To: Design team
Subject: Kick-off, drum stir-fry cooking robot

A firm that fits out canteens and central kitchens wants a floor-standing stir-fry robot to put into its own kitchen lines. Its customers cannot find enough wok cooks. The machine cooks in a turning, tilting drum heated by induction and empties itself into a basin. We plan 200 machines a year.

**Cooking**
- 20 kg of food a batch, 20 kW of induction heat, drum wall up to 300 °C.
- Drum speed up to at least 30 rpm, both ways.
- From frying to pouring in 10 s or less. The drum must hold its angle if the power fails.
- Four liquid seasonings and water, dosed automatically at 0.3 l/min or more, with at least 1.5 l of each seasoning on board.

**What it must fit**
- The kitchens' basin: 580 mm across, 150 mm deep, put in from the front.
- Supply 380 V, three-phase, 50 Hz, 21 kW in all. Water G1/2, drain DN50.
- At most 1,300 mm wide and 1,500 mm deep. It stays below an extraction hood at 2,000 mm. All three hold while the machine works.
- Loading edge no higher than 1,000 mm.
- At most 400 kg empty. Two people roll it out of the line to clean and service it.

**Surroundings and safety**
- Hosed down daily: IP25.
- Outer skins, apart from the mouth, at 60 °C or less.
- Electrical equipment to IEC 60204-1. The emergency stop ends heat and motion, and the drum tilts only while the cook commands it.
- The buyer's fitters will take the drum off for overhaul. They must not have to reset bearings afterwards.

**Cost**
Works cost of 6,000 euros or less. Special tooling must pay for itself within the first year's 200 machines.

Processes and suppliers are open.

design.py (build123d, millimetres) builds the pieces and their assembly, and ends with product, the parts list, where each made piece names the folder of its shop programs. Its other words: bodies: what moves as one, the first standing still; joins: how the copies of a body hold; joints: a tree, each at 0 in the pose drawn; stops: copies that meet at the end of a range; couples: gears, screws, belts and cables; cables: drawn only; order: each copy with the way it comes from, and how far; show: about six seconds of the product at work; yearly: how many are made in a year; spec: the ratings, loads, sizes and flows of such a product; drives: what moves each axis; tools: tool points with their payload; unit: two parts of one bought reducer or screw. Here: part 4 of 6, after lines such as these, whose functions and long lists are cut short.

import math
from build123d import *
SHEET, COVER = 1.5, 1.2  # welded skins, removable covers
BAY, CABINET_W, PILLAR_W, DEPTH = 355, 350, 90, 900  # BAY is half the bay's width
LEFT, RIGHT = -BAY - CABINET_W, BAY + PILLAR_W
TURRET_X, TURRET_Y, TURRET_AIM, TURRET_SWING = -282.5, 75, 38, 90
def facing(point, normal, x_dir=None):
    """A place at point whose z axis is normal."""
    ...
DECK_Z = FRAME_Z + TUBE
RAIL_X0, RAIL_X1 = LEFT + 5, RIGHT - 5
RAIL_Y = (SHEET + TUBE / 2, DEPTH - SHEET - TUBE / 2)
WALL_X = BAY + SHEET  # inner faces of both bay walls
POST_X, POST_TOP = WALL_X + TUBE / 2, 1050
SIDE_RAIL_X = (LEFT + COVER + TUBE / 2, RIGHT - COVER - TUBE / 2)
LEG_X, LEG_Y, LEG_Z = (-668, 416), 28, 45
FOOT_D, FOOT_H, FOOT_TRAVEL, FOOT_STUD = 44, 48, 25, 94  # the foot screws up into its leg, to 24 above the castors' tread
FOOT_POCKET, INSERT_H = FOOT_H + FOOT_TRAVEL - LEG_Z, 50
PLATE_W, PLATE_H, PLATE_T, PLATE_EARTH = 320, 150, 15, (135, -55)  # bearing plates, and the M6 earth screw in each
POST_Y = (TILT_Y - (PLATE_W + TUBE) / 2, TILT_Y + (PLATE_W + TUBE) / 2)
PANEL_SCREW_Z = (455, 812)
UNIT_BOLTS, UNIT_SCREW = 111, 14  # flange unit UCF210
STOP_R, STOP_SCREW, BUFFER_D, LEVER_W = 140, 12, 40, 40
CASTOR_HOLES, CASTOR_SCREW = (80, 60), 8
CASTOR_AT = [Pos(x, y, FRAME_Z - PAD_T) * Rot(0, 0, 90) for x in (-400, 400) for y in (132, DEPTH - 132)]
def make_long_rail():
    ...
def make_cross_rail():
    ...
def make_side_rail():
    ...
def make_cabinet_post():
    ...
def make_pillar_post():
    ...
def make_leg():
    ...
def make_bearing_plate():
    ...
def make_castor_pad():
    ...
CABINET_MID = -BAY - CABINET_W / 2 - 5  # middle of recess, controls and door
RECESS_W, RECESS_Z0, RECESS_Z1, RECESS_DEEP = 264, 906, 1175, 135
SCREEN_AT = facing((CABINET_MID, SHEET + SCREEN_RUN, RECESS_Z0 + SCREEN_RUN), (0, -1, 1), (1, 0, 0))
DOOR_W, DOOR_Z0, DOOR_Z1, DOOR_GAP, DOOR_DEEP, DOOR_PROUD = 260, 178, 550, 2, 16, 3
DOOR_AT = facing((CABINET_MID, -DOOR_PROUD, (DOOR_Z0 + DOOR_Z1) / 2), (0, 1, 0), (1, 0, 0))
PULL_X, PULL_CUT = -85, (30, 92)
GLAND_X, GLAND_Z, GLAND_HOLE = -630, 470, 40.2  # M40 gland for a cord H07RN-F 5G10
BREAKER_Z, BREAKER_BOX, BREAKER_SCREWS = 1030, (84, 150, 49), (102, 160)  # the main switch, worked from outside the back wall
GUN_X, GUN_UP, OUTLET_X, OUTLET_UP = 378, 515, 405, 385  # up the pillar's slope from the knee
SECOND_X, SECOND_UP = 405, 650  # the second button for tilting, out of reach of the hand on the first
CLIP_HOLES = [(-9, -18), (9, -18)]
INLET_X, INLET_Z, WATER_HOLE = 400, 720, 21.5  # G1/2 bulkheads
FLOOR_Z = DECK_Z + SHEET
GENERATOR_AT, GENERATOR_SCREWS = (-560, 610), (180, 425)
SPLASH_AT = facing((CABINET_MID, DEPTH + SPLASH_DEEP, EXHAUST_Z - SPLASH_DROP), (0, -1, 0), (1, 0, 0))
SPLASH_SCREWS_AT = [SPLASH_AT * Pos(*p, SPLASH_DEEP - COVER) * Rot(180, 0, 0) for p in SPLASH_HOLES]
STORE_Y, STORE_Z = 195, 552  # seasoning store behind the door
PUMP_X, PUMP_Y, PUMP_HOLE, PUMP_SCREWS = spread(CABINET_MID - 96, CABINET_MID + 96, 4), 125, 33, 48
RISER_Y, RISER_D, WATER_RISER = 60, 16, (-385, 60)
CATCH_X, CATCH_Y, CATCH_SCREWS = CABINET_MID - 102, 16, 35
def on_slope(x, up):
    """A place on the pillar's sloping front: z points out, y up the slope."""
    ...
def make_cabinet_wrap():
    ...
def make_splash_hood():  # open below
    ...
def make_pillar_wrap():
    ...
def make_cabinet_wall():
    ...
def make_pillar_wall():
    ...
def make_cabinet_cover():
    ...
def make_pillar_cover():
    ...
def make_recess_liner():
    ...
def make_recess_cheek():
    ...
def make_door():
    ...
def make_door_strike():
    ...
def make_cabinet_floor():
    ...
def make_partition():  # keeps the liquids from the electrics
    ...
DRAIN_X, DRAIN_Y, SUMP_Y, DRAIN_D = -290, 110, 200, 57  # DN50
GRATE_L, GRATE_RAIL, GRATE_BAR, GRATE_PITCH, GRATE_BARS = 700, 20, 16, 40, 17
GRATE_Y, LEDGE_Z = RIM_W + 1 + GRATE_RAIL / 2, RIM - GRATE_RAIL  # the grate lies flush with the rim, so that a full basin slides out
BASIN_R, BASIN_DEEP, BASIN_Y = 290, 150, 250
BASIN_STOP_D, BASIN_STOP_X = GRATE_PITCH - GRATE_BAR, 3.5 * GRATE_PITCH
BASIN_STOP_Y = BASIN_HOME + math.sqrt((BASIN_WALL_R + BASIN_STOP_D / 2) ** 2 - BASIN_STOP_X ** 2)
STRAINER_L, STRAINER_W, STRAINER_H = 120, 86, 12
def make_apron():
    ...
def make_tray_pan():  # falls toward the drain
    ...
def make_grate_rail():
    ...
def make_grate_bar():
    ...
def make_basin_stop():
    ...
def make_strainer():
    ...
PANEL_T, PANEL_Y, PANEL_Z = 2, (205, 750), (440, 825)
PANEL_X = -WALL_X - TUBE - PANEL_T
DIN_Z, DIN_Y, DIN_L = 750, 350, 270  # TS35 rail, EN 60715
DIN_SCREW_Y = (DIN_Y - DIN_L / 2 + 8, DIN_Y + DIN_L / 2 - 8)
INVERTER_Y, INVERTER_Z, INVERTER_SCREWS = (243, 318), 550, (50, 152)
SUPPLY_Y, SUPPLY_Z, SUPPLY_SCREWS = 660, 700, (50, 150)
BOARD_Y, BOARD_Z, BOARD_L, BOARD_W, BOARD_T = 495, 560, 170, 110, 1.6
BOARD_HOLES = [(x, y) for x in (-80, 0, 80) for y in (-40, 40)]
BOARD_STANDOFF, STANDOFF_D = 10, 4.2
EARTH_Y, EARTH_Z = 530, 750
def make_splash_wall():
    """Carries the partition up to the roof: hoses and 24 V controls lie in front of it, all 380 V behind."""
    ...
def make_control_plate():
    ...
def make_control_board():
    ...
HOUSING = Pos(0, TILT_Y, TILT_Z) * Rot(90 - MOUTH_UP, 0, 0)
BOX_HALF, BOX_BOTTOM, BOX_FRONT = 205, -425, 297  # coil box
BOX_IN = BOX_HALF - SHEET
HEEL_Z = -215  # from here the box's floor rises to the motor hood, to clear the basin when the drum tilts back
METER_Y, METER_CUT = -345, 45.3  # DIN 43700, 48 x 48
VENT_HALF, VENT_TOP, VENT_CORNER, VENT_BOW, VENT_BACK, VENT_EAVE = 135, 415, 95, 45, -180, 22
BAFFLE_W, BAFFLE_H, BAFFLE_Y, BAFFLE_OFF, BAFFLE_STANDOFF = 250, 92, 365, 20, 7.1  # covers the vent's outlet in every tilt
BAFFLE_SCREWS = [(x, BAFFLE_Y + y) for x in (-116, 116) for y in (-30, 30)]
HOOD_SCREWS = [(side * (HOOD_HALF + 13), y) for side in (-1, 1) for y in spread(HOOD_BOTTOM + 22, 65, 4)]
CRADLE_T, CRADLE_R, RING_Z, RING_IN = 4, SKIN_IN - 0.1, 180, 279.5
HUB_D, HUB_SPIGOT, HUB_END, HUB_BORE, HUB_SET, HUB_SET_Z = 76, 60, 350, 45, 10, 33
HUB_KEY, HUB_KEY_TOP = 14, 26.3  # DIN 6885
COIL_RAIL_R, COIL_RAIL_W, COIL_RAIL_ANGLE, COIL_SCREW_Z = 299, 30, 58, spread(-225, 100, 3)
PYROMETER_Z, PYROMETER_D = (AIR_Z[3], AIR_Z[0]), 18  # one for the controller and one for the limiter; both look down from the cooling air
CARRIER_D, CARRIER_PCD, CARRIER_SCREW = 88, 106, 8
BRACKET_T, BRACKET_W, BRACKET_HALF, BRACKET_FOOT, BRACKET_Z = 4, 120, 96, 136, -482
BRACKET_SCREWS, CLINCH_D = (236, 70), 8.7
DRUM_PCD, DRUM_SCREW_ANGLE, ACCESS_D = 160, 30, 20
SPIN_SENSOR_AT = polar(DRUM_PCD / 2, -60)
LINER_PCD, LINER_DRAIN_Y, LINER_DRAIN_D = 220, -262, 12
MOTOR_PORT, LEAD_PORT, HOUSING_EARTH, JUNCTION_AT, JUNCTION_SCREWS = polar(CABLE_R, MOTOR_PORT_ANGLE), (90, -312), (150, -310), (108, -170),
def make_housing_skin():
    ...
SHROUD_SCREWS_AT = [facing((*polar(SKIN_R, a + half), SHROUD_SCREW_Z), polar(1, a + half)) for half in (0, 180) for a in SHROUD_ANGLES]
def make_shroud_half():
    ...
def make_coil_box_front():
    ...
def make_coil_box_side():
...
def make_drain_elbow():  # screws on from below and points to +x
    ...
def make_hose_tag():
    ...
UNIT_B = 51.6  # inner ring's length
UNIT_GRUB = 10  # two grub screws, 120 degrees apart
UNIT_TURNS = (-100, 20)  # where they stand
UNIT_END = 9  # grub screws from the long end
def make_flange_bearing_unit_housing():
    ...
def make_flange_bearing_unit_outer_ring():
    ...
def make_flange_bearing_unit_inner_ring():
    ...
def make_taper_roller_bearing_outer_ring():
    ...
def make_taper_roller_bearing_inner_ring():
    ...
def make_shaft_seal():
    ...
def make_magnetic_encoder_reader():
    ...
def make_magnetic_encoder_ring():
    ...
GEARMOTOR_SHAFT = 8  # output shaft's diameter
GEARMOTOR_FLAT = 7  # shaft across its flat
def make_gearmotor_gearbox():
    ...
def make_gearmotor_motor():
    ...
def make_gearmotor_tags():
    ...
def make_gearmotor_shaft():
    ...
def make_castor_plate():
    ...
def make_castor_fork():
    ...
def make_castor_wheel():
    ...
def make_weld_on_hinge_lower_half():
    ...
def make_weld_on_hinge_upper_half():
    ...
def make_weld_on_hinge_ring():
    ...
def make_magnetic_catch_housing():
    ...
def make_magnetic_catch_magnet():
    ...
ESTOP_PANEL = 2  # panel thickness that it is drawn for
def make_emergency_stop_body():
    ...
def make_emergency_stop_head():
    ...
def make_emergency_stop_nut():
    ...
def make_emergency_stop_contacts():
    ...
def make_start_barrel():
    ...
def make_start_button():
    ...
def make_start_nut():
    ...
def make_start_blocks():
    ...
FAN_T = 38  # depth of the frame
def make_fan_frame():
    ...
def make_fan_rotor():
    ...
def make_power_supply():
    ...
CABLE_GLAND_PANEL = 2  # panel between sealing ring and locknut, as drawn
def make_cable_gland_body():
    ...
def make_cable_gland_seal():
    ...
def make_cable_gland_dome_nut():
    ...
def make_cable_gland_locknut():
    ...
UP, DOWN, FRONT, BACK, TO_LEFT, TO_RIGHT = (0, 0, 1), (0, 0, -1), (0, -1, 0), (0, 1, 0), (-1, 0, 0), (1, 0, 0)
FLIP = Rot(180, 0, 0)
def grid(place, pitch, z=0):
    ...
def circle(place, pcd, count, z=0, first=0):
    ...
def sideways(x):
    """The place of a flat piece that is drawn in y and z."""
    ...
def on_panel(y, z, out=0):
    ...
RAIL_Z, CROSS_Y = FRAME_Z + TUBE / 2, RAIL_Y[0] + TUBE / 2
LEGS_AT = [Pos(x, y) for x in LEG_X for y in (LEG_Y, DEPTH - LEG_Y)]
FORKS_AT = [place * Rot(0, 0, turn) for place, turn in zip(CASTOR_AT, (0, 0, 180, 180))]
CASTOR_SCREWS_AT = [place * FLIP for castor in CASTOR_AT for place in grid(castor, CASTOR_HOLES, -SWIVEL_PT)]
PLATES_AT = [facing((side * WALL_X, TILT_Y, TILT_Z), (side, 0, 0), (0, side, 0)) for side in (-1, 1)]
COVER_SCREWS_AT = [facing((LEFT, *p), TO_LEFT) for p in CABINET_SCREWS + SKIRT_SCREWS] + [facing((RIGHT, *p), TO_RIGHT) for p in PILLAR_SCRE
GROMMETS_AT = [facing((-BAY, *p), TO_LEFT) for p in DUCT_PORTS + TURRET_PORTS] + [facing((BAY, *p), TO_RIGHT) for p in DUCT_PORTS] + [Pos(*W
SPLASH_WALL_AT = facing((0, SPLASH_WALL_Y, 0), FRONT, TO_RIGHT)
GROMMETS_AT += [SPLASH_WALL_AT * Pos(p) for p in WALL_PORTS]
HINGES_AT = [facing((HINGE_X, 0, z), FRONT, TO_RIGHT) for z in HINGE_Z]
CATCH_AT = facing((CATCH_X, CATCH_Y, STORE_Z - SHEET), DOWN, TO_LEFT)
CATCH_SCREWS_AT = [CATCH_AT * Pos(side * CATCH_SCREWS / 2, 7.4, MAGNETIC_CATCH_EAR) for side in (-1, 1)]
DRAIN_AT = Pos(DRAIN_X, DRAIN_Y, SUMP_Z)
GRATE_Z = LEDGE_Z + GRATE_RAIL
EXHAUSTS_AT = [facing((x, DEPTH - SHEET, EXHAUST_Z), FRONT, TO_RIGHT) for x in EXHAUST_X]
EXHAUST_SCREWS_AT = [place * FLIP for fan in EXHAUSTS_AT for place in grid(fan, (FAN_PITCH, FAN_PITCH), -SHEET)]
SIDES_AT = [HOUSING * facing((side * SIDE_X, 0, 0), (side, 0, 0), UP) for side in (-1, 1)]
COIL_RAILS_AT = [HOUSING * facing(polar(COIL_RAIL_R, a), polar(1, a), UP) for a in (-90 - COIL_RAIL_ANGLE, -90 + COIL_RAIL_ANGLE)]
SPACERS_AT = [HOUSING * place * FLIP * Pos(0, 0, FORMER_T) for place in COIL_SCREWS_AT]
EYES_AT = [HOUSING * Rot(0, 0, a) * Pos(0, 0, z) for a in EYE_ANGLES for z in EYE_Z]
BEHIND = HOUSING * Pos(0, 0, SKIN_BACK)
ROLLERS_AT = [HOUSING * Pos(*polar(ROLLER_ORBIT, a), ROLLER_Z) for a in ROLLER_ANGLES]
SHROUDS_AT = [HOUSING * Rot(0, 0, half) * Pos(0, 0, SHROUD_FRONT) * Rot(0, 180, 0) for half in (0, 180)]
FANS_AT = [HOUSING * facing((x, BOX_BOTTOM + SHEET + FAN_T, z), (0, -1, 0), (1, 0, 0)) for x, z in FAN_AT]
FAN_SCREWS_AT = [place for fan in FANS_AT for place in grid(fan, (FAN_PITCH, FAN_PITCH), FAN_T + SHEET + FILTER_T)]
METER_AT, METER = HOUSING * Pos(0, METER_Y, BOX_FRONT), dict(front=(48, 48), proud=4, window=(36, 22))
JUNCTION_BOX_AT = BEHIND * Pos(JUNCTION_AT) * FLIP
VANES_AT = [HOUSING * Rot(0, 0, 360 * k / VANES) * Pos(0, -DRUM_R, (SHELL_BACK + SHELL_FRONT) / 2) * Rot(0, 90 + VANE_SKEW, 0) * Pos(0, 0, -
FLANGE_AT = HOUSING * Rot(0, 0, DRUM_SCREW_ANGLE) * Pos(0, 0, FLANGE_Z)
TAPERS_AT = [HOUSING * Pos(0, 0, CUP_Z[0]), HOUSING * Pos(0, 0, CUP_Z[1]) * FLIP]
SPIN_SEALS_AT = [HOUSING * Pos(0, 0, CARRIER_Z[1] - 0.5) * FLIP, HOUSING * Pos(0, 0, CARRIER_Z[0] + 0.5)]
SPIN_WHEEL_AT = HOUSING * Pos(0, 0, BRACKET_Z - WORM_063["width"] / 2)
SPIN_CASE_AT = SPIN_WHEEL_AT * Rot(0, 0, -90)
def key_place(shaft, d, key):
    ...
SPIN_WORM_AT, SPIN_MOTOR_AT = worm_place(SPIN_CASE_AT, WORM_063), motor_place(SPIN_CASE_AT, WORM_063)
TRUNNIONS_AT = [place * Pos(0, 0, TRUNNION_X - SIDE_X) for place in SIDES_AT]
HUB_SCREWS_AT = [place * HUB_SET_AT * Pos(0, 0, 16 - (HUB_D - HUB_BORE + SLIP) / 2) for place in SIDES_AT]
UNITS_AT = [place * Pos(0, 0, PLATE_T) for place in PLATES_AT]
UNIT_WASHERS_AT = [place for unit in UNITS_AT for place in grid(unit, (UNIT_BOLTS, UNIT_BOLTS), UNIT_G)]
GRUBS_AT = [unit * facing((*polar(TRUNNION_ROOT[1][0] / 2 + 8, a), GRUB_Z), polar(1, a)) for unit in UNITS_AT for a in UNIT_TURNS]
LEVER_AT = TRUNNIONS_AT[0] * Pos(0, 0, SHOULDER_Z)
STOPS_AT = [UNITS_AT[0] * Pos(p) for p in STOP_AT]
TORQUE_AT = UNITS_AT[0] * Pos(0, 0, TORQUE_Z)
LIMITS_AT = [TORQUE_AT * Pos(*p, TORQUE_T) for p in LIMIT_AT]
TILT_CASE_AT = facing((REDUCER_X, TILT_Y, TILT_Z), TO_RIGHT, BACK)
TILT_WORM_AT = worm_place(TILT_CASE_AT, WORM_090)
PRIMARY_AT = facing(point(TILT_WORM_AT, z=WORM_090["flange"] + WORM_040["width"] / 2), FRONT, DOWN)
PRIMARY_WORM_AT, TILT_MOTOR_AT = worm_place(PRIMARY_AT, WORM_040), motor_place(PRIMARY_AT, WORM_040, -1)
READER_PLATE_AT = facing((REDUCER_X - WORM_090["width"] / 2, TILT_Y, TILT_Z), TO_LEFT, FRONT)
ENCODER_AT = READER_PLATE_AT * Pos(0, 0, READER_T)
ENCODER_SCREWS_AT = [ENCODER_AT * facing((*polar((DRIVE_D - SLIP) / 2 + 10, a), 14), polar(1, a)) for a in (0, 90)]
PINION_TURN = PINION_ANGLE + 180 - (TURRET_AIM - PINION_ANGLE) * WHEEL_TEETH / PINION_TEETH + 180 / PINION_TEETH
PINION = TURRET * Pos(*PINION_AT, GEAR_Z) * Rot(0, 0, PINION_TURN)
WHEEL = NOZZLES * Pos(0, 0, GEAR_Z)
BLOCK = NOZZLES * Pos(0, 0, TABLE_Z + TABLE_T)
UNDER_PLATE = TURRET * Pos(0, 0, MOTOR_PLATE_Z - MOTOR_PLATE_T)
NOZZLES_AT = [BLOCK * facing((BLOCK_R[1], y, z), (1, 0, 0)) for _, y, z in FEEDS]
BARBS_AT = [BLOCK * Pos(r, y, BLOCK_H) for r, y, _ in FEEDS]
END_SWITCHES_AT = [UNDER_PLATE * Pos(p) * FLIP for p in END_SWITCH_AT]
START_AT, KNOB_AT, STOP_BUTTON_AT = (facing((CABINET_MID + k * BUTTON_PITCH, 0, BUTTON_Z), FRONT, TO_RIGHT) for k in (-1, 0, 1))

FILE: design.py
STARTS_AT = [START_AT, on_slope(SECOND_X, SECOND_UP)]  # both are held to tilt
GLAND_AT = facing((GLAND_X, DEPTH, GLAND_Z), BACK)
BREAKER_AT = facing((GLAND_X, DEPTH, BREAKER_Z), BACK, TO_LEFT)
GENERATOR = Pos(*GENERATOR_AT, FLOOR_Z)
INLET_Y, CONTACTOR_Y, RELAY_Y, TERMINALS_Y = 268, 335, 377, 430
INVERTERS_AT = [on_panel(y, INVERTER_Z) for y in INVERTER_Y]
INVERTER_SCREWS_AT = [place * Pos(side * INVERTER_SCREWS[0] / 2, -side * INVERTER_SCREWS[1] / 2, 3) for place in INVERTERS_AT for side in (-1, 1)]
SUPPLY_AT = on_panel(SUPPLY_Y, SUPPLY_Z) * Rot(0, 0, -90)
BOARD_AT = on_panel(BOARD_Y, BOARD_Z, BOARD_STANDOFF)

EARTHS_AT = [(on_panel(EARTH_Y, EARTH_Z), PANEL_T), (BEHIND * Pos(HOUSING_EARTH) * FLIP, CRADLE_T)]  # each stud, and the plate that it passes
EARTH_SCREWS_AT = [place * Pos(PLATE_EARTH) for place in UNITS_AT]
PUMPS_AT = [Pos(x, PUMP_Y, STORE_Z - SHEET) for x in PUMP_X]
PUMP_SCREWS_AT = [place * Pos(side * PUMP_SCREWS / 2, 0, -3) * FLIP for place in PUMPS_AT for side in (-1, 1)]
VALVE_AT, OUTLET_AT, CLIP_AT = facing((INLET_X, DEPTH, INLET_Z), BACK, TO_LEFT), on_slope(OUTLET_X, OUTLET_UP), on_slope(GUN_X, GUN_UP)
CLIP_SCREWS_AT = [CLIP_AT * Pos(*p, 1) for p in CLIP_HOLES]
GUN_AT = CLIP_AT * facing((0, 0, GUN_OFF), (0, 1, 0), (-1, 0, 0))
TAG_AT = facing((348, -25, 195), TO_RIGHT, BACK)
HOSE_RISE = Vector(450, 15, 560), Vector(408, 35, 680)  # the gun's hose on its way up to the outlet
TIE_AT = facing(HOSE_RISE[0] + (HOSE_RISE[1] - HOSE_RISE[0]) * 0.88, HOSE_RISE[1] - HOSE_RISE[0])

if __name__ == "__main__":
    screw_4_2, screw_3_5, button_m4 = make_tapping_screw(), make_tapping_screw(3.5), make_button_screw(4, 10)
    shaft_seal, pipe_nut, m12_sensor, hub_key = make_shaft_seal(), make_nut(PIPE_D, 26, 6), make_sensor(12, LIMIT_AHEAD, LIMIT_L - LIMIT_AHEAD), make_key(HUB_KEY, 9, 50)
    assembly = Compound(children=[
        *[facing((RAIL_X0, y, RAIL_Z), TO_RIGHT, BACK) * make_long_rail() for y in RAIL_Y],  # Long rail
        *[facing((side * POST_X, CROSS_Y, RAIL_Z), BACK, TO_RIGHT) * make_cross_rail() for side in (-1, 1)],  # Cross rail
        facing((SIDE_RAIL_X[0], CROSS_Y, RAIL_Z), BACK, TO_LEFT) * make_side_rail(),  # Side rail-1
        facing((SIDE_RAIL_X[1], DEPTH - CROSS_Y, RAIL_Z), FRONT, TO_RIGHT) * make_side_rail(),  # Side rail-2
        *[Pos(-POST_X, y, DECK_Z) * Rot(0, 0, 180) * make_cabinet_post() for y in POST_Y],  # Cabinet post
        *[Pos(POST_X, y, DECK_Z) * make_pillar_post() for y in POST_Y],  # Pillar post
        *[place * Pos(0, 0, LEG_Z) * make_leg() for place in LEGS_AT],  # Leg
        *[place * Pos(0, 0, LEG_Z) * make_foot_insert() for place in LEGS_AT],  # Foot insert
        *[place * make_foot() for place in LEGS_AT],  # Foot
        *[place * make_castor_pad() for place in CASTOR_AT],  # Castor pad
        *[place * make_castor_plate() for place in CASTOR_AT],  # Castor plate
        *[place * make_castor_fork() for place in FORKS_AT],  # Castor fork
        *[place * make_castor_wheel() for place in FORKS_AT],  # Castor wheel
        *[place * make_button_screw(CASTOR_SCREW, 12) for place in CASTOR_SCREWS_AT],  # Castor screw
        *[place * make_bearing_plate() for place in PLATES_AT],  # Bearing plate
        sideways(-WALL_X) * make_cabinet_wall(),  # Cabinet wall-1
        sideways(BAY) * make_pillar_wall(),  # Pillar wall-1
        Pos(0, 0, DECK_Z) * make_cabinet_floor(),  # Cabinet floor-1
        Pos() * make_partition(),  # Partition-1
        SPLASH_WALL_AT * make_splash_wall(),  # Splash wall-1
        Pos() * make_cabinet_wrap(),  # Cabinet wrap-1
        Pos() * make_recess_liner(),  # Recess liner-1
        *[sideways(x) * make_recess_cheek() for x in (CABINET_MID - RECESS_W / 2 - SHEET, CABINET_MID + RECESS_W / 2)],  # Recess cheek
        Pos() * make_pillar_wrap(),  # Pillar wrap-1
        sideways(LEFT) * make_cabinet_cover(),  # Cabinet cover-1
        sideways(RIGHT - COVER) * make_pillar_cover(),  # Pillar cover-1
        *[place * screw_4_2 for place in COVER_SCREWS_AT],  # Cover screw
        *[place * make_grommet() for place in GROMMETS_AT],  # Grommet
        *[Pos(x, RISER_Y, STORE_Z - SHEET) * make_grommet(hole=RISER_D, lip=2) for x in PUMP_X],  # Hose grommet
        SPLASH_AT * make_splash_hood(),  # Splash hood-1
        *[place * screw_4_2 for place in SPLASH_SCREWS_AT],  # Splash hood screw
        DOOR_AT * make_door(),  # Door-1
        DOOR_AT * Pos(PULL_X, 0) * make_door_pull(),  # Door pull-1
        Pos(CABINET_MID - DOOR_W / 2 + DOOR_GAP + COVER, CATCH_Y, DOOR_Z1 - 17) * make_door_strike(),  # Door strike-1
        *[place * make_weld_on_hinge_lower_half() for place in HINGES_AT],  # Hinge pin half
        *[place * make_weld_on_hinge_ring() for place in HINGES_AT],  # Hinge ring
        *[place * make_weld_on_hinge_upper_half() for place in HINGES_AT],  # Hinge socket half
        CATCH_AT * make_magnetic_catch_housing(),  # Catch housing-1
        CATCH_AT * make_magnetic_catch_magnet(),  # Catch magnet-1
        *[place * make_tapping_screw(2.9) for place in CATCH_SCREWS_AT],  # Catch screw
        Pos() * make_tray_pan(),  # Tray pan-1
        *[place * make_apron() for place in (Pos(), Pos(0, DEPTH) * Rot(0, 0, 180))],  # Apron
        DRAIN_AT * make_drain_flange(),  # Drain flange-1
        DRAIN_AT * make_drain_elbow(),  # Drain elbow-1
        DRAIN_AT * Pos(0, 0, STRAINER_H) * FLIP * make_strainer(),  # Strainer-1
        *[facing((-GRATE_L / 2, y, GRATE_Z - GRATE_RAIL / 2), TO_RIGHT, BACK) * make_grate_rail() for y in (GRATE_Y, DEPTH - GRATE_Y)],  # Grate rail
        *[facing(((k - GRATE_BARS // 2) * GRATE_PITCH, GRATE_Y + GRATE_RAIL / 2, GRATE_Z - GRATE_BAR / 2), BACK) * make_grate_bar() for k in range(GRATE_BARS)],  # Grate bar
        *[Pos(side * BASIN_STOP_X, BASIN_STOP_Y, GRATE_Z - GRATE_BAR) * make_basin_stop() for side in (-1, 1)],  # Basin stop
        Pos(0, BASIN_Y, GRATE_Z) * make_basin(),  # Basin-1

        BEHIND * make_rear_plate(),  # Rear plate-1
        HOUSING * Pos(0, 0, RING_Z) * make_front_ring(),  # Front ring-1
        *[place * make_side_plate() for place in SIDES_AT],  # Side plate
        SIDES_AT[0] * make_trunnion_hub(),  # Trunnion hub-1
        SIDES_AT[1] * make_idle_hub(),  # Idle hub-1
        *[place * make_coil_rail() for place in COIL_RAILS_AT],  # Coil rail
        HOUSING * facing((0, COIL_RAIL_R, 0), (0, 1, 0), UP) * make_sensor_rail(),  # Sensor rail-1
        HOUSING * make_housing_skin(),  # Housing skin-1
        *[place * make_lifting_eye() for place in EYES_AT],  # Lifting eye
        *[HOUSING * facing((x, 0, 0), TO_LEFT, UP) * make_coil_box_side() for x in (-BOX_IN, BOX_HALF)],  # Coil box side
        HOUSING * Pos(0, 0, BOX_FRONT - SHEET) * make_coil_box_front(),  # Coil box front-1
        HOUSING * facing((0, BOX_BOTTOM, HEEL_Z), Vector(TO_RIGHT).cross(HEEL), TO_RIGHT) * make_coil_box_heel(),  # Coil box heel-1
        HOUSING * make_vent_hood(),  # Vent hood-1
        HOUSING * make_vent_front(),  # Vent front-1
        HOUSING * Pos(0, 0, VENT_BACK) * make_vent_grille(),  # Vent grille-1
        *[HOUSING * Pos(*p, VENT_BACK + SHEET) * FLIP * make_ring(4, BAFFLE_STANDOFF, BAFFLE_OFF) for p in BAFFLE_SCREWS],  # Baffle standoff
        HOUSING * Pos(0, 0, VENT_BACK - BAFFLE_OFF) * make_vent_baffle(),  # Vent baffle-1
        *[HOUSING * Pos(*p, VENT_BACK - BAFFLE_OFF) * FLIP * button_m4 for p in BAFFLE_SCREWS],  # Baffle screw
        *[place * make_shroud_half() for place in SHROUDS_AT],  # Shroud half
        *[place * make_mouth_seal() for place in SHROUDS_AT],  # Mouth seal
        *[HOUSING * place * screw_3_5 for place in SHROUD_SCREWS_AT],  # Shroud screw
        HOUSING * BOX_FLOOR_AT * make_coil_box_floor(),  # Coil box floor-1
        *[HOUSING * place * screw_4_2 for place in BOX_SCREWS_AT],  # Coil box screw
        *[place * make_fan_frame() for place in FANS_AT + EXHAUSTS_AT],  # Fan frame
        *[place * make_fan_rotor() for place in FANS_AT + EXHAUSTS_AT],  # Fan rotor
        *[place * Pos(0, 0, FAN_T + SHEET) * make_fan_filter() for place in FANS_AT],  # Fan filter
        *[place * make_tapping_screw(5.5, 13) for place in FAN_SCREWS_AT],  # Fan screw
        *[place * make_tapping_screw(5.5) for place in EXHAUST_SCREWS_AT],  # Exhaust screw
        METER_AT * make_panel_case(cut=(METER_CUT, METER_CUT), deep=60, **METER),  # Meter case-1
        METER_AT * make_panel_window(**METER),  # Meter window-1
        METER_AT * make_panel_clamp((METER_CUT, METER_CUT)),  # Meter clamp-1
        *[place * make_coil_spacer() for place in SPACERS_AT],  # Coil spacer
        HOUSING * make_coil_former(),  # Coil former-1
        HOUSING * make_coil_winding(),  # Coil winding-1
        HOUSING * make_coil_yoke(),  # Coil yoke-1
        HOUSING * facing((0, -COIL_BACK, COIL_FUSE_Z), (0, -1, 0), TO_RIGHT) * make_coil_fuse(),  # Coil fuse-1
        *[HOUSING * place * make_ferrite() for place in FERRITE_AT],  # Coil ferrite
        *[HOUSING * place * make_countersunk_screw() for place in COIL_SCREWS_AT],  # Coil screw
        HOUSING * make_drum_liner(),  # Drum liner-1
        HOUSING * make_coil_blanket(),  # Coil blanket-1
        *[place * make_cap_screw(4, 16) for place in circle(HOUSING, LINER_PCD, 4, LINER_END + LINER_T, 45)],  # Liner screw
        *[HOUSING * place * make_sensor(PYROMETER_D, 10, 50) for place in PYROMETERS_AT],  # Pyrometer
        *[place * make_roller() for place in ROLLERS_AT],  # Roller
        *[place * make_roller_pin() for place in ROLLERS_AT],  # Roller pin
        *[place * Pos(0, 0, ROLLER_SEAT[0]) * make_ring(ROLLER_BEARING[0], 24.4, ROLLER_BEARING[2], 0.3) for place in ROLLERS_AT],  # Roller bearing inner ring
        *[place * Pos(0, 0, ROLLER_SEAT[0]) * make_ring(24.6, *ROLLER_BEARING[1:], 0.3) for place in ROLLERS_AT],  # Roller bearing outer ring
        *[place * Pos(0, 0, ROLLER_SEAT[0] - 1) * make_circlip() for place in ROLLERS_AT],  # Roller circlip
        *[place * Pos(0, 0, ROLLER_SEAT[0] - 1.75) * make_bore_circlip() for place in ROLLERS_AT],  # Bore circlip
        *[place * Pos(0, 0, PIN_RELIEF[1] + CRADLE_T) * make_ring() for place in ROLLERS_AT],  # Roller washer
        *[place * Pos(0, 0, PIN_RELIEF[1] + CRADLE_T + 2.5) * make_nut() for place in ROLLERS_AT],  # Roller nut
        HOUSING * make_motor_hood(),  # Motor hood-1
        HOUSING * make_hood_back(),  # Hood back-1
        *[BEHIND * Pos(*p, -SHEET) * FLIP * make_button_screw(4, 6) for p in HOOD_SCREWS],  # Hood screw
        JUNCTION_BOX_AT * make_junction_box(),  # Junction box-1
        *[JUNCTION_BOX_AT * Pos(side * JUNCTION_SCREWS / 2, 0, 4) * make_button_screw(4, 8) for side in (-1, 1)],  # Junction screw
        *[BEHIND * Pos(p) * make_grommet(CRADLE_T) for p in (MOTOR_PORT, LEAD_PORT)],  # Motor grommet
        *[place * make_access_plug() for place in circle(BEHIND, DRUM_PCD, 6, 0, DRUM_SCREW_ANGLE)],  # Access plug
        BEHIND * Pos(SPIN_SENSOR_AT) * FLIP * make_sensor(12, SPIN_SENSOR_AHEAD, SPIN_SENSOR_L - SPIN_SENSOR_AHEAD),  # Spin sensor-1

        HOUSING * Pos(0, 0, THROAT_Z) * make_mouth_ring(),  # Mouth ring-1
        HOUSING * Pos(0, 0, MOUTH_Z - BAND_W) * make_mouth_band(),  # Mouth band-1
        HOUSING * Pos(0, 0, THROAT_Z) * FLIP * make_drum_neck(),  # Drum neck-1
        HOUSING * Pos(0, 0, SHELL_BACK) * make_drum_shell(),  # Drum shell-1
        HOUSING * Pos(0, 0, END_Z) * make_drum_end(),  # Drum end-1
        HOUSING * Pos(0, 0, TRACK_Z) * make_drum_track(),  # Drum track-1
        *[place * make_vane() for place in VANES_AT],  # Vane
        FLANGE_AT * Pos(0, 0, FLANGE_T + BARRIER_T - BARRIER_SEAT) * make_drum_hub(),  # Drum hub-1
        FLANGE_AT * Pos(0, 0, FLANGE_T) * make_heat_barrier(),  # Heat barrier-1
        FLANGE_AT * make_spin_flange(),  # Spin flange-1
        *[place * FLIP * make_cap_screw(DRUM_SCREW, 35) for place in circle(FLANGE_AT, DRUM_PCD, 6)],  # Drum screw
        HOUSING * make_spin_shaft(),  # Spin shaft-1
        key_place(HOUSING, SPIN_END_D, SPIN_KEY) * make_key(),  # Spin key-1
        HOUSING * make_bearing_carrier(),  # Bearing carrier-1
        *[place * FLIP * make_cap_screw(CARRIER_SCREW, 16) for place in circle(BEHIND, CARRIER_PCD, 6)],  # Carrier screw
        *[place * make_taper_roller_bearing_outer_ring() for place in TAPERS_AT],  # Spin bearing cup
        *[place * make_taper_roller_bearing_inner_ring() for place in TAPERS_AT],  # Spin bearing cone
        *[place * shaft_seal for place in SPIN_SEALS_AT],  # Spin seal
        HOUSING * Pos(0, 0, CUP_Z[1]) * make_bearing_spacer(),  # Bearing spacer-1
        HOUSING * Pos(0, 0, SLEEVE_Z) * make_seal_sleeve(),  # Seal sleeve-1
        HOUSING * Pos(0, 0, SLEEVE_Z - LOCKNUT_T) * make_lock_nut(),  # Lock nut-1
        HOUSING * make_spin_bracket(),  # Spin bracket-1
        *[place * make_clinch_nut() for place in grid(BEHIND, BRACKET_SCREWS, CRADLE_T)],  # Clinch nut
        *[place * FLIP * make_cap_screw(6, 12) for place in grid(BEHIND, BRACKET_SCREWS, -BRACKET_T)],  # Bracket screw
        *[place * make_button_screw(8, 16) for place in circle(HOUSING, WORM_063["pcd"], 4, BRACKET_Z + BRACKET_T, 45)],  # Spin reducer screw
        SPIN_CASE_AT * make_worm_case(),  # Spin reducer case-1
        SPIN_WHEEL_AT * make_worm_wheel(),  # Spin worm wheel-1
        SPIN_WORM_AT * make_worm(),  # Spin worm-1
        SPIN_MOTOR_AT * make_motor_stator(),  # Spin motor stator-1
        SPIN_MOTOR_AT * make_motor_rotor(),  # Spin motor rotor-1
        SPIN_MOTOR_AT * make_motor_cowl(),  # Spin motor cowl-1

        TRUNNIONS_AT[0] * make_drive_trunnion(),  # Drive trunnion-1
        TRUNNIONS_AT[1] * make_idle_trunnion(),  # Idle trunnion-1
        *[key_place(TRUNNIONS_AT[0] * Rot(0, 0, turn), HUB_BORE, ROOT_KEY) * hub_key for turn in (0, 180)],  # Hub key
        TRUNNIONS_AT[0] * make_flared_tube(DRIVE_BORE - 2, DRIVE_BORE, DRIVE_L + 10),  # Lead sleeve-1
        TRUNNIONS_AT[0] * Pos(0, 0, DRIVE_L) * make_ring(DRIVE_BORE, DRIVE_BORE + 3, 7),  # Sleeve clamp-1
        TRUNNIONS_AT[1] * Pos(0, 0, SEAT_Z) * FLIP * make_flared_tube(IDLE_BORE - 4, IDLE_BORE, SEAT_Z + 2),  # Cable sleeve-1

        TRUNNIONS_AT[1] * Pos(0, 0, SHOULDER_Z) * make_cable_disc(),  # Cable disc-1
        *[place * make_set_screw(HUB_SET, 16) for place in HUB_SCREWS_AT],  # Hub set screw
        *[place * Pos(0, 0, SEAL_W) * FLIP * shaft_seal for place in PLATES_AT],  # Trunnion seal
        *[place * make_centring_ring() for place in UNITS_AT],  # Centring ring
        *[place * make_flange_bearing_unit_housing() for place in UNITS_AT],  # Tilt bearing housing
        *[place * make_flange_bearing_unit_outer_ring() for place in UNITS_AT],  # Tilt bearing outer ring
        *[place * make_flange_bearing_unit_inner_ring() for place in UNITS_AT],  # Tilt bearing inner ring
        *[place * make_set_screw(UNIT_GRUB, 8) for place in GRUBS_AT],  # Bearing set screw
        *[place * make_ring(15, 28, 2.5) for place in UNIT_WASHERS_AT],  # Tilt bearing washer
        *[place * Pos(0, 0, 2.5) * make_cap_screw(UNIT_SCREW, 35) for place in UNIT_WASHERS_AT],  # Tilt bearing screw
        key_place(TRUNNIONS_AT[0], DRIVE_D, DRIVE_KEY) * make_key(DRIVE_KEY[0], 8, 140),  # Drive key-1
        LEVER_AT * make_lever_hub(),  # Lever hub-1
        LEVER_AT * Pos(0, 0, LEVER_Z) * Rot(0, 0, LEVER_ANGLE) * make_stop_lever(),  # Stop lever-1
        *[place * make_stop_post() for place in STOPS_AT],  # Stop post
        *[place * Pos(0, 0, TORQUE_Z - BUFFER_L) * make_ring(26, BUFFER_D, BUFFER_L, 1) for place in STOPS_AT],  # Stop buffer
        *[place * Pos(0, 0, STOP_POST_L) * make_torque_bush() for place in STOPS_AT],  # Torque bush
        *[place * Pos(0, 0, STOP_POST_L + BUSH_L) * make_cap_screw(STOP_SCREW, 130) for place in STOPS_AT],  # Stop screw
        TORQUE_AT * make_torque_plate(),  # Torque plate-1
        *[place * FLIP * make_button_screw(10, 20) for place in circle(TORQUE_AT, WORM_090["pcd"], 4, 0, 45)],  # Tilt reducer screw
        *[place * m12_sensor for place in LIMITS_AT],  # Limit switch
        TILT_CASE_AT * make_worm_case(WORM_090, None),  # Tilt reducer case-1
        TRUNNIONS_AT[0] * Pos(0, 0, -REDUCER_X - TRUNNION_X) * make_worm_wheel(WORM_090),  # Tilt worm wheel-1
        TILT_WORM_AT * make_worm(WORM_090, None),  # Tilt worm-1
        PRIMARY_AT * make_worm_case(WORM_040, IEC_71),  # Primary reducer case-1
        PRIMARY_AT * make_worm_wheel(WORM_040),  # Primary worm wheel-1
        PRIMARY_WORM_AT * make_worm(WORM_040, IEC_71),  # Primary worm-1
        TILT_MOTOR_AT * make_motor_stator(IEC_71),  # Tilt motor stator-1
        TILT_MOTOR_AT * make_motor_rotor(IEC_71),  # Tilt motor rotor-1
        TILT_MOTOR_AT * make_motor_brake(),  # Tilt motor brake-1
        TILT_MOTOR_AT * make_motor_cowl(IEC_71),  # Tilt motor cowl-1
        READER_PLATE_AT * make_reader_plate(),  # Reader plate-1
        *[ENCODER_AT * Pos(p) * make_cap_screw(10, 20) for p in READER_BOLTS],  # Reader plate screw
        ENCODER_AT * make_magnetic_encoder_reader(),  # Encoder reader-1
        ENCODER_AT * make_magnetic_encoder_ring(),  # Encoder ring-1
        *[ENCODER_AT * Pos(READER_R, side * READER_SCREWS / 2, 6.8) * make_cap_screw(3, 12) for side in (-1, 1)],  # Reader screw
        *[place * make_set_screw(4, 10) for place in ENCODER_SCREWS_AT],  # Encoder set screw

        TURRET * make_turret_box(),  # Turret box-1
        TURRET * Pos(0, 0, -TURRET_BOX_H) * make_turret_floor(),  # Turret floor-1
        TURRET * make_turret_deck(),  # Turret deck-1
        *[TURRET * place * make_button_screw(4, 8) for place in DECK_SCREWS_AT],  # Deck screw
        TURRET * make_spindle_cup(),  # Spindle cup-1
        *[TURRET * Pos(*polar(CUP_PCD / 2, a), -DECK_T - 6) * FLIP * make_cap_screw(4, 12) for a in CUP_SCREW_ANGLES],  # Cup screw
        *[TURRET * Pos(0, 0, z) * make_ring(SPINDLE_BEARING[0], 33.8, SPINDLE_BEARING[2], 0.3) for z in SPINDLE_BEARING_Z],  # Spindle bearing inner ring
        *[TURRET * Pos(0, 0, z) * make_ring(34, *SPINDLE_BEARING[1:], 0.3) for z in SPINDLE_BEARING_Z],  # Spindle bearing outer ring
        NOZZLES * make_spindle(),  # Spindle-1
        NOZZLES * make_v_ring(),  # V-ring-1
        WHEEL * make_turret_wheel(),  # Turret wheel-1
        WHEEL * facing((SPINDLE_BEARING[0] / 2 - SPINDLE_FLAT + 6, 0, WHEEL_SET_Z), (1, 0, 0)) * make_set_screw(5, 6),  # Wheel set screw-1
        WHEEL * Pos(polar(FLAG_R, FLAG_ANGLE - TURRET_AIM)) * FLIP * make_cap_screw(4, 6),  # Flag screw-1
        PINION * make_turret_pinion(),  # Turret pinion-1
        PINION * facing((GEARMOTOR_FLAT - GEARMOTOR_SHAFT / 2 + 6, 0, PINION_SET_Z), (1, 0, 0)) * make_set_screw(4, 6),  # Pinion set screw-1
        *[TURRET * Pos(*p, -DECK_T) * make_hexagon_standoff() for p in STANDOFF_AT],  # Turret standoff
        TURRET * Pos(0, 0, MOTOR_PLATE_Z) * make_turret_motor_plate(),  # Turret motor plate-1
        *[UNDER_PLATE * Pos(p) * FLIP * button_m4 for p in STANDOFF_AT],  # Standoff screw
        TURRET * TURRET_MOTOR_AT * make_gearmotor_gearbox(),  # Turret gearbox-1
        TURRET * TURRET_MOTOR_AT * make_gearmotor_motor(),  # Turret motor-1
        TURRET * TURRET_MOTOR_AT * make_gearmotor_tags(),  # Turret motor tags-1
        UNDER_PLATE * Pos(PINION_AT) * Rot(0, 0, PINION_TURN) * make_gearmotor_shaft(),  # Turret motor shaft-1
        *[TURRET * Pos(p.X, p.Y, MOTOR_PLATE_Z) * make_button_screw(4, 8) for p in TURRET_MOTOR_HOLES],  # Turret motor screw
        *[place * make_sensor(8, 7, 25) for place in END_SWITCHES_AT],  # End switch
        NOZZLES * Pos(0, 0, TABLE_Z) * make_turntable(),  # Turntable-1
        *[place * make_button_screw(4, 12) for place in circle(BLOCK, SPINDLE_PCD, 3, 0, 60)],  # Turntable screw
        BLOCK * make_nozzle_block(),  # Nozzle block-1
        *[NOZZLES * Pos(r, 0, TABLE_Z) * FLIP * make_button_screw(4, 12) for r in BLOCK_SCREW_R],  # Block screw
        *[place * make_nozzle() for place in NOZZLES_AT],  # Nozzle
        *[place * make_hose_barb() for place in BARBS_AT[:len(PUMP_X)]],  # Hose barb
        *[place * make_hose_barb(4, 2.5) for place in BARBS_AT[len(PUMP_X):]],  # Water barb
        NOZZLES * make_turret_cap(),  # Turret cap-1
        NOZZLES * Pos(0, 0, CAP_TOP) * make_turret_lid(),  # Turret lid-1
        *[NOZZLES * place * make_button_screw(3, 8) for place in CAP_SCREWS_AT],  # Cap screw

        SCREEN_AT * make_panel_case(),  # Screen case-1
        SCREEN_AT * make_panel_window(),  # Screen glass-1
        SCREEN_AT * make_panel_clamp(),  # Screen clamp-1
        *[place * make_start_barrel() for place in STARTS_AT],  # Start barrel
        *[place * make_start_button() for place in STARTS_AT],  # Start button
        *[place * Pos(0, 0, 0.4) * make_start_nut() for place in STARTS_AT],  # Start nut
        *[place * make_start_blocks() for place in STARTS_AT],  # Start contacts
        KNOB_AT * make_knob_body(),  # Speed potentiometer-1
        KNOB_AT * make_knob(),  # Speed knob-1
        KNOB_AT * Pos(0, 0, -SHEET) * FLIP * make_nut(22, 27, 4),  # Potentiometer nut-1
        STOP_BUTTON_AT * make_emergency_stop_body(),  # Emergency stop body-1
        STOP_BUTTON_AT * make_emergency_stop_head(),  # Emergency stop head-1
        STOP_BUTTON_AT * Pos(0, 0, ESTOP_PANEL - SHEET) * make_emergency_stop_nut(),  # Emergency stop nut-1
        STOP_BUTTON_AT * make_emergency_stop_contacts(),  # Emergency stop contacts-1
        GLAND_AT * make_cable_gland_body(),  # Gland body-1
        GLAND_AT * make_cable_gland_seal(),  # Gland seal-1
        GLAND_AT * make_cable_gland_dome_nut(),  # Gland dome nut-1
        GLAND_AT * Pos(0, 0, CABLE_GLAND_PANEL - SHEET) * make_cable_gland_locknut(),  # Gland locknut-1
        BREAKER_AT * make_breaker(),  # Breaker-1
        BREAKER_AT * make_breaker_box(),  # Breaker box-1
        BREAKER_AT * make_breaker_lid(),  # Breaker lid-1
        *[place * screw_4_2 for place in grid(BREAKER_AT, BREAKER_SCREWS, 3)],  # Breaker screw
        GENERATOR * make_generator(),  # Induction generator-1
        *[place * screw_4_2 for place in grid(GENERATOR, GENERATOR_SCREWS, 2)],  # Generator screw
        sideways(PANEL_X) * make_control_plate(),  # Control plate-1
        *[on_panel(y, z) * screw_4_2 for y in POST_Y for z in PANEL_SCREW_Z],  # Control plate screw
        on_panel(DIN_Y, DIN_Z) * make_din_rail(),  # DIN rail-1
        *[on_panel(y, DIN_Z, 1) * screw_4_2 for y in DIN_SCREW_Y],  # DIN rail screw
        on_panel(INLET_Y, DIN_Z) * make_rail_device(72, 90, 55, 5),  # Inlet terminals-1
        on_panel(CONTACTOR_Y, DIN_Z) * make_rail_device(55, 90, 110, 3),  # Contactor-1
        on_panel(RELAY_Y, DIN_Z) * make_rail_device(22.5, 90, 110, 3),  # Safety relay-1
        on_panel(TERMINALS_Y, DIN_Z) * make_rail_device(72, 90, 55, 6),  # Fused terminals-1
        *[place * make_inverter() for place in INVERTERS_AT],  # Inverter
        *[place * screw_4_2 for place in INVERTER_SCREWS_AT],  # Inverter screw
        SUPPLY_AT * make_power_supply(),  # Power supply-1
        *[place * FLIP * make_button_screw(4, 5) for place in grid(SUPPLY_AT, SUPPLY_SCREWS[::-1], -PANEL_T)],  # Power supply screw
        *[BOARD_AT * Pos(*p, -BOARD_STANDOFF - PANEL_T) * make_ring(3, STANDOFF_D, BOARD_STANDOFF + PANEL_T) for p in BOARD_HOLES],  # Board standoff
        BOARD_AT * make_control_board(),  # Control board-1
        *[BOARD_AT * Pos(*p, BOARD_T) * make_button_screw(3, 6) for p in BOARD_HOLES],  # Board screw
        *[place * Pos(0, 0, -t) * FLIP * make_cap_screw(6, 20) for place, t in EARTHS_AT],  # Earth stud
        *[place * Pos(0, 0, z) * make_nut(6, 10, 5.2) for place, _ in EARTHS_AT for z in (0, 5.2)],  # Earth nut
        *[place * make_cap_screw(6, 10) for place in EARTH_SCREWS_AT],  # Earth screw
        *[place * make_pump_head() for place in PUMPS_AT],  # Pump head
        *[place * make_pump_motor() for place in PUMPS_AT],  # Pump motor
        *[place * screw_3_5 for place in PUMP_SCREWS_AT],  # Pump screw
        *[Pos(x, TANK_Y, FLOOR_Z) * make_canister() for x in PUMP_X],  # Canister
        VALVE_AT * make_water_valve(),  # Water valve-1
        VALVE_AT * pipe_nut,  # Pipe nut-1
        OUTLET_AT * make_gun_outlet(),  # Gun outlet-1
        OUTLET_AT * Pos(0, 0, -SHEET) * FLIP * pipe_nut,  # Pipe nut-2
        CLIP_AT * make_gun_clip(),  # Gun clip-1
        *[place * screw_4_2 for place in CLIP_SCREWS_AT],  # Gun clip screw
        GUN_AT * make_gun_body(),  # Gun body-1
        GUN_AT * make_gun_grip(),  # Gun grip-1
        GUN_AT * make_gun_lever(),  # Gun lever-1
        TAG_AT * make_hose_tag(),  # Hose tag-1
        TIE_AT * make_ring(GUN_HOSE, 16, 9, 1),  # Hose tie-1
    ])


# ---------------------------------------------------------------- parts list
STAINLESS, BRUSHED = "stainless steel 304", "brushed stainless steel"


def made(material, finish, *names):
    return {name: {"folder": name.lower().replace(" ", "_"), "material": material, "finish": finish} for name in names}


def standard(table, finish="stainless steel"):
    return {name: {"bought": size, "finish": finish} for size, names in table.items() for name in names}


def unit(sold_as, *parts):
    """The parts of a bought unit: name, material, finish, grams and any threads."""
    return {name: {"bought": sold_as, "material": material, "finish": finish, "grams": grams, **({"threads": threads} if threads else {})}
            for name, material, finish, grams, *threads in parts}


def male(d, pitch, start, end):
    return {"male": True, "d": d, "pitch": pitch, "from": list(start), "to": list(end)}


def female(d, pitch, start, end):
    return {**male(d, pitch, start, end), "male": False}


def case_threads(size, pitch):
    faces = [(side * size["width"] / 2, side * (size["width"] / 2 - 2 * size["screw"])) for side in (-1, 1)]
    return [female(size["screw"], pitch, (*p, z0), (*p, z1)) for z0, z1 in faces for p in (polar(size["pcd"] / 2, 45 + 90 * k) for k in range(4))]


def sensor(sold_as, name, d, ahead, grams):
    return unit(sold_as, (name, "nickel-plated brass", "nickel", grams, male(d, 1, (0, 0, 0), (0, 0, -ahead))))


PIECES = {
    **made(STAINLESS, BRUSHED, "Long rail", "Cross rail", "Side rail", "Cabinet post", "Pillar post", "Leg", "Castor pad", "Bearing plate",
           "Cabinet wall", "Pillar wall", "Cabinet floor", "Partition", "Cabinet wrap", "Recess liner", "Recess cheek", "Pillar wrap",
           "Cabinet cover", "Pillar cover", "Door", "Tray pan", "Apron", "Strainer", "Grate rail", "Grate bar",
           "Rear plate", "Front ring", "Side plate", "Trunnion hub", "Coil rail", "Housing skin", "Coil box front", "Coil box side", "Coil box floor",
           "Vent hood", "Vent front", "Vent grille", "Shroud half", "Motor hood", "Hood back", "Spin bracket", "Idle trunnion", "Splash hood",
           "Roller pin", "Bearing spacer", "Seal sleeve", "Turret box", "Turret floor", "Turret deck", "Spindle", "Turret motor plate", "Turntable",
           "Turret cap", "Turret lid", "Nozzle block", "Nozzle", "Splash wall", "Basin stop", "Idle hub", "Sensor rail", "Coil box heel", "Vent baffle", "Lifting eye"),
    **made("stainless steel 420", "stainless steel", "Drive trunnion", "Roller"),
    **made("stainless steel 430", "#3b3e45 paint", "Mouth ring", "Mouth band"),
    **made("stainless steel 430", "#121816 paint", "Drum neck", "Drum shell", "Drum end", "Vane"),
    **made("stainless steel 430", "stainless steel", "Drum track", "Drum hub", "Door strike"),
    **made("steel C45", "blackened steel", "Spin shaft", "Bearing carrier", "Turret wheel", "Turret pinion"),
    **made("mild steel S235", "blackened steel", "Spin flange"),
    **made("structural steel S355", "zinc steel", "Lever hub", "Stop lever"),
    **made("mild steel S235", "zinc steel", "Stop post", "Torque plate", "Reader plate"),
    **made("aluminium 6061-T6", "aluminium", "Spindle cup", "Centring ring"),
    **made("acetal (POM)", "white plastic", "Cable disc"),
    **made("mica sheet", "#b8a98a plastic", "Heat barrier"),
    **made("phenolic laminate", "brown plastic", "Coil spacer"),
    **made("galvanised steel DX51D", "zinc steel", "Control plate"),
    **made("FR4", "green", "Control board"),
    # Screws and nuts that turn or shake are set in threadlocker, wet threads in food-grade sealant, and covers close on a cured silicone bead; none is listed as a join
    **standard({"TAPPING 4.2x9.5": ["Cover screw", "Splash hood screw", "Coil box screw", "Generator screw", "Control plate screw", "DIN rail screw", "Inverter screw", "Gun clip screw", "Breaker screw"],
                "TAPPING 3.5x9.5": ["Shroud screw", "Pump screw"], "TAPPING 2.9x9.5": ["Catch screw"], "TAPPING 5.5x9.5": ["Exhaust screw"], "TAPPING 5.5x13": ["Fan screw"],
                "ISO7380 M3x6": ["Board screw"], "ISO7380 M3x8": ["Cap screw"], "ISO7380 M4x5": ["Power supply screw"], "ISO7380 M4x6": ["Hood screw"],
                "ISO7380 M4x8": ["Deck screw", "Turret motor screw", "Junction screw"], "ISO7380 M4x10": ["Baffle screw", "Standoff screw"],
                "ISO7380 M4x12": ["Block screw", "Turntable screw"], "ISO7380 M8x12": ["Castor screw"], "ISO7380 M8x16": ["Spin reducer screw"], "ISO7380 M10x20": ["Tilt reducer screw"],
                "ISO4762 M3x12": ["Reader screw"], "ISO4762 M4x12": ["Cup screw"], "ISO4762 M4x16": ["Liner screw"], "ISO10642 M4x25": ["Coil screw"],
                "ISO4762 M6x10": ["Earth screw"], "ISO4762 M6x12": ["Bracket screw"], "ISO4762 M6x20": ["Earth stud"], "ISO4762 M8x16": ["Carrier screw"], "ISO4762 M10x20": ["Reader plate screw"],
                "ISO4762 M14x35": ["Tilt bearing screw"],
                "ISO4026 M4x6": ["Pinion set screw"], "ISO4026 M4x10": ["Encoder set screw"], "ISO4026 M5x6": ["Wheel set screw"], "ISO4026 M10x8": ["Bearing set screw"], "ISO4026 M10x16": ["Hub set screw"],
                "ISO4032 M6": ["Earth nut"], "ISO4032 M12": ["Roller nut"], "ISO7089 M12": ["Roller washer"], "ISO7089 M14": ["Tilt bearing washer"],
                "STANDOFF M3x12": ["Board standoff"]}),
    **standard({"ISO4762 M4x6": ["Flag screw"], "ISO4762 M12x130": ["Stop screw"]}, "zinc steel"),  # class 8.8
    **standard({"ISO4762 M10x35": ["Drum screw"]}),  # stainless A4-80, which carries little heat; tightened to 20 N m
    **standard({"CLINCH M6": ["Clinch nut"], "STANDOFF M4x20": ["Baffle standoff"]}, "hardened stainless steel"),  # the type for stainless sheet
    **unit("ball bearing 6203-2Z/C4, 17 x 40 x 12, stainless, heat-stabilised, with grease for 200 C", ("Roller bearing inner ring", "hardened stainless steel", "stainless steel", 20),
           ("Roller bearing outer ring", "hardened stainless steel", "stainless steel", 45)),
    **unit("ball bearing 6806-2RS, 30 x 42 x 7, stainless", ("Spindle bearing inner ring", "hardened stainless steel", "stainless steel", 10),
           ("Spindle bearing outer ring", "hardened stainless steel", "stainless steel", 16)),
    **unit("adjustable bullet foot M16 for 50.8 tube, 25 travel, stainless", ("Foot insert", "zinc alloy", "stainless steel", 150, female(16, 2, (0, 0, FOOT_POCKET), (0, 0, INSERT_H))),
           ("Foot", STAINLESS, "stainless steel", 260, male(16, 2, (0, 0, FOOT_H), (0, 0, FOOT_STUD)))),
    **unit("heavy swivel castor, top plate 100 x 85, 80 x 35 nylon, 250 kg", ("Castor plate", "zinc steel", "zinc steel", 295),
           ("Castor fork", "zinc steel", "zinc steel", 306), ("Castor wheel", "pa6", "#cfc69c plastic", 116)),
    **unit("weld-on bullet hinge 10 x 40, stainless", ("Hinge pin half", STAINLESS, "stainless steel", 14.2),
           ("Hinge socket half", STAINLESS, "stainless steel", 9), ("Hinge ring", "brass", "brass", 0.5)),
    **unit("magnetic catch 46 x 14, 4 kg", ("Catch housing", "abs", "white plastic", 3.3), ("Catch magnet", "ferrite magnet between mild steel poles", "zinc steel", 11.1)),
    **unit("snap-in flush pull 40 x 104", ("Door pull", "abs", "chrome", 14)),
    **unit("rubber grommet 24 x 30, groove 1.5, EPDM", ("Grommet", "rubber EPDM", "black rubber", 3)),
    **unit("rubber grommet 10 x 16, groove 1.5, EPDM", ("Hose grommet", "rubber EPDM", "black rubber", 1)),
    **unit("rubber grommet 24 x 30, groove 4, silicone", ("Motor grommet", "silicone", "black rubber", 4)),
    **unit("blanking plug 20, groove 4, silicone", ("Access plug", "silicone", "black rubber", 3)),
    **unit("edge profile with lip for 1.5 sheet, food-grade silicone for 300 C, 600 long", ("Mouth seal", "silicone", "black rubber", 35)),
    **unit("PTFE tube 18 x 20 with one end flanged", ("Lead sleeve", "PTFE", "white plastic", 45)),
    **unit("stepless band clamp 20, stainless", ("Sleeve clamp", STAINLESS, "stainless steel", 4)),
    **unit("PTFE tube 32 x 36 with one end flanged", ("Cable sleeve", "PTFE", "white plastic", 51)),
    **unit("bonded rubber bush 12 x 25 x 24/28, with steel sleeves", ("Torque bush", "steel", "zinc steel", 50)),
    **unit("washable fan filter 120 x 120, stainless mesh", ("Fan filter", STAINLESS, "stainless steel", 45)),
    **unit("sink waste DN50 with hose elbow", ("Drain flange", STAINLESS, "stainless steel", 100, male(DRAIN_D, 2, (0, 0, -1), (0, 0, -20))),
           ("Drain elbow", "pvc", "#1c2f96 plastic", 160, female(DRAIN_D, 2, (0, 0, -SHEET), (0, 0, -22)))),
    **unit("stainless basin 580 x 150", ("Basin", STAINLESS, "polished stainless steel", 2700)),
    **unit("axial fan 120 x 120 x 38, 24 V, 185 m3/h", ("Fan frame", "pbt, glass-filled", "black plastic", 180), ("Fan rotor", "pbt, glass-filled, on a steel ring magnet", "dark grey plastic", 124)),
    **unit("safety temperature limiter 48 x 48 with display, 24 V 3 W, 4-20 mA input, latching cut-out contact", ("Meter case", "pc", "grey plastic", 110),
           ("Meter window", "pc", "black plastic", 2), ("Meter clamp", "pa6", "white plastic", 8)),
    **unit("saddle induction coil 380 V 20 kW for a 515 drum, varnished, with ferrite back and 180 C thermal fuse", ("Coil former", "glass-fibre laminate", "#b9b478 plastic", 1250),
           ("Coil winding", "copper litz wire", "copper", 3400), ("Coil yoke", "ferrite", "black", 2750), ("Coil ferrite", "ferrite", "black", 58), ("Coil fuse", "ceramic", "white", 4)),
    **unit("mica liner for a 515 induction drum, lagged with 10 of aerogel sealed in coated glass cloth, 600 C", ("Drum liner", "mica laminate", "#b8a98a plastic", 5800),
           ("Coil blanket", "silica aerogel in glass cloth", "white", 2600)),
    **sensor("infrared temperature sensor M18, 0 to 500 C, 24 V, 4-20 mA", "Pyrometer", PYROMETER_D, 10, 95),
    **sensor("inductive switch M12, range 4, 24 V PNP, 120 C", "Spin sensor", 12, SPIN_SENSOR_AHEAD, 30),

    **sensor("inductive switch M12, range 4, 24 V PNP, normally closed", "Limit switch", 12, LIMIT_AHEAD, 30),
    **sensor("inductive switch M8, range 2, 24 V PNP", "End switch", 8, 7, 12),
    **unit("circlip DIN 471 17 x 1", ("Roller circlip", "spring steel", "blackened steel", 1)),
    **unit("bore circlip DIN 472 40 x 1.75", ("Bore circlip", "spring steel", "blackened steel", 5)),
    **unit("junction box 60 x 50 x 35, IP67, with eight keyed M8 plug sockets", ("Junction box", "pc", "grey plastic", 70)),
    **unit("parallel key DIN 6885 A 8 x 7 x 50", ("Spin key", "steel C45", "steel", 21)),
    **unit("parallel key DIN 6885 A 14 x 9 x 50", ("Hub key", "stainless steel 420", "steel", 46)),
    **unit("parallel key DIN 6885 A 10 x 8 x 140", ("Drive key", "steel C45", "steel", 86)),
    **unit("taper roller bearing 32008, 40 x 68 x 19, heat-stabilised to 150 C, with grease for 200 C", ("Spin bearing cup", "bearing steel 100Cr6", "ground steel", 89),
           ("Spin bearing cone", "bearing steel 100Cr6 ring and rollers, pressed steel cage", "ground steel", 181)),
    **unit("rotary shaft seal 50 x 72 x 8, type AS, fkm", ("Spin seal", "rubber FKM", "brown rubber", 26)),
    **unit("rotary shaft seal 50 x 72 x 8, type AS, nbr", ("Trunnion seal", "rubber NBR", "black rubber", 22)),
    **unit("self-locking bearing nut KM8, M40 x 1.5", ("Lock nut", "steel", "blackened steel", 85, female(TAPER_BORE, 1.5, (0, 0, 0), (0, 0, LOCKNUT_T)))),
    **unit("worm reducer 063, 40 to 1, 100 N m, with IEC 80 motor 380 V 0.55 kW 1400 rpm",
           ("Spin reducer case", "aluminium A380", "#2f5f9e paint", 3000, *case_threads(WORM_063, 1.25)), ("Spin worm wheel", "bronze on an iron hub", "bronze", 2300),
           ("Spin worm", "hardened steel", "ground steel", 580), ("Spin motor stator", "aluminium, iron and copper", "#2f5f9e paint", 5400),
           ("Spin motor rotor", "steel", "steel", 2400), ("Spin motor cowl", "steel", "#2f5f9e paint", 300)),
    **unit("double worm reducer 040/090, 900 to 1, 500 N m, with IEC 71 motor 380 V 0.25 kW 1400 rpm and 24 V brake",
           ("Tilt reducer case", "aluminium A380", "#2f5f9e paint", 6000, *case_threads(WORM_090, 1.5)), ("Tilt worm wheel", "bronze on an iron hub", "bronze", 5000),
           ("Tilt worm", "hardened steel", "ground steel", 1800), ("Primary reducer case", "aluminium A380", "#2f5f9e paint", 1250),
           ("Primary worm wheel", "bronze on an iron hub", "bronze", 750), ("Primary worm", "hardened steel", "ground steel", 180),
           ("Tilt motor stator", "aluminium, iron and copper", "#2f5f9e paint", 3600), ("Tilt motor rotor", "steel", "steel", 1600),
           ("Tilt motor brake", "steel", "blackened steel", 900), ("Tilt motor cowl", "steel", "#2f5f9e paint", 300)),
    **unit("four-bolt flange bearing UCF210, bore 50, with centring recess 120 H8, tapped for two M10 set screws", ("Tilt bearing housing", "cast iron", "green paint", 1670),
           ("Tilt bearing outer ring", "bearing steel 100Cr6 with rubber seals", "bright steel", 429),
           ("Tilt bearing inner ring", "bearing steel 100Cr6", "bright steel", 345,
            *[female(10, 1.5, *[(*polar(r, a), UNIT_B - UNIT_END) for r in (31, 25)]) for a in UNIT_TURNS])),
    **unit("rubber buffer sleeve 26 x 40 x 24", ("Stop buffer", "rubber NBR", "black rubber", 22)),
    **unit("magnetic encoder ring and reader 81, bore 38, absolute 18 bit", ("Encoder reader", "zinc die casting", "zinc", 32),
           ("Encoder ring", "mild steel S235", "blackened steel", 390, *[female(4, 0.7, (*polar(28, a), 14), (*polar(DRIVE_D / 2, a), 14)) for a in (0, 90)])),
    **unit("V-ring VA 50, NBR", ("V-ring", "rubber NBR", "black rubber", 3)),
    **unit("hexagon standoff M4 x 60, male and female", ("Turret standoff", "brass", "nickel", 21, male(4, 0.7, (0, 0, 0), (0, 0, 6)), female(4, 0.7, (0, 0, -60), (0, 0, -50)))),
    **unit("worm gear motor 24 V 10 rpm, 3.5 N m, 58 x 40, shaft 8 mm",
           ("Turret gearbox", "zinc alloy", "zinc alloy", 230, *[female(4, 0.7, (x, y, 0), (x, y, -6)) for x in (-35, 13) for y in (-15, 15)]),
           ("Turret motor", "nickel steel", "nickel", 160), ("Turret motor tags", "brass", "brass", 0.2), ("Turret motor shaft", "steel", "steel", 18.7)),
    **unit("hose barb M8 x 1 for 6 mm hose, round collar, hexagon socket 4, stainless", ("Hose barb", "stainless steel 316", "stainless steel", 4.5, male(BARB_THREAD, 1, (0, 0, 0), (0, 0, -5)))),
    **unit("hose barb M8 x 1 for 4 mm hose, round collar, hexagon socket 2.5, stainless", ("Water barb", "stainless steel 316", "stainless steel", 5, male(BARB_THREAD, 1, (0, 0, 0), (0, 0, -5)))),
    **unit("touch screen 7 inch, 24 V 8 W, RS-485", ("Screen case", "pc", "#7c8087 plastic", 480), ("Screen glass", "glass", "#aab6c8 plastic", 40), ("Screen clamp", "pa6", "black plastic", 30)),
    **unit("industrial push button 22 mm, momentary, flush, 2 NO, lit 24 V", ("Start barrel", "pa66", "chrome", 12, male(22, 1.5, (0, 0, -1), (0, 0, -14))),
           ("Start button", "pc", "green plastic", 2.5), ("Start nut", "pa66", "grey plastic", 3, female(22, 1.5, (0, 0, -2), (0, 0, -7))), ("Start contacts", "pa66", "grey plastic", 30)),
    **unit("panel potentiometer 22 mm, 10k, with metal knob", ("Speed potentiometer", "zinc alloy", "chrome", 35, male(22, 1.5, (0, 0, 0), (0, 0, -30))),
           ("Speed knob", "aluminium", "aluminium", 20), ("Potentiometer nut", "brass", "nickel", 8, female(22, 1.5, (0, 0, 0), (0, 0, 4)))),
    **unit("emergency stop button 22 mm, 40 mm head, twist release, 2 NC", ("Emergency stop body", "pa6", "chrome", 14, male(22, 1.5, (0, 0, -13), (0, 0, -0.5))),
           ("Emergency stop head", "pa6", "red plastic", 14), ("Emergency stop nut", "pa6", "grey plastic", 4, female(22, 1.5, (0, 0, -8), (0, 0, -2))),
           ("Emergency stop contacts", "pa6", "grey plastic", 28)),
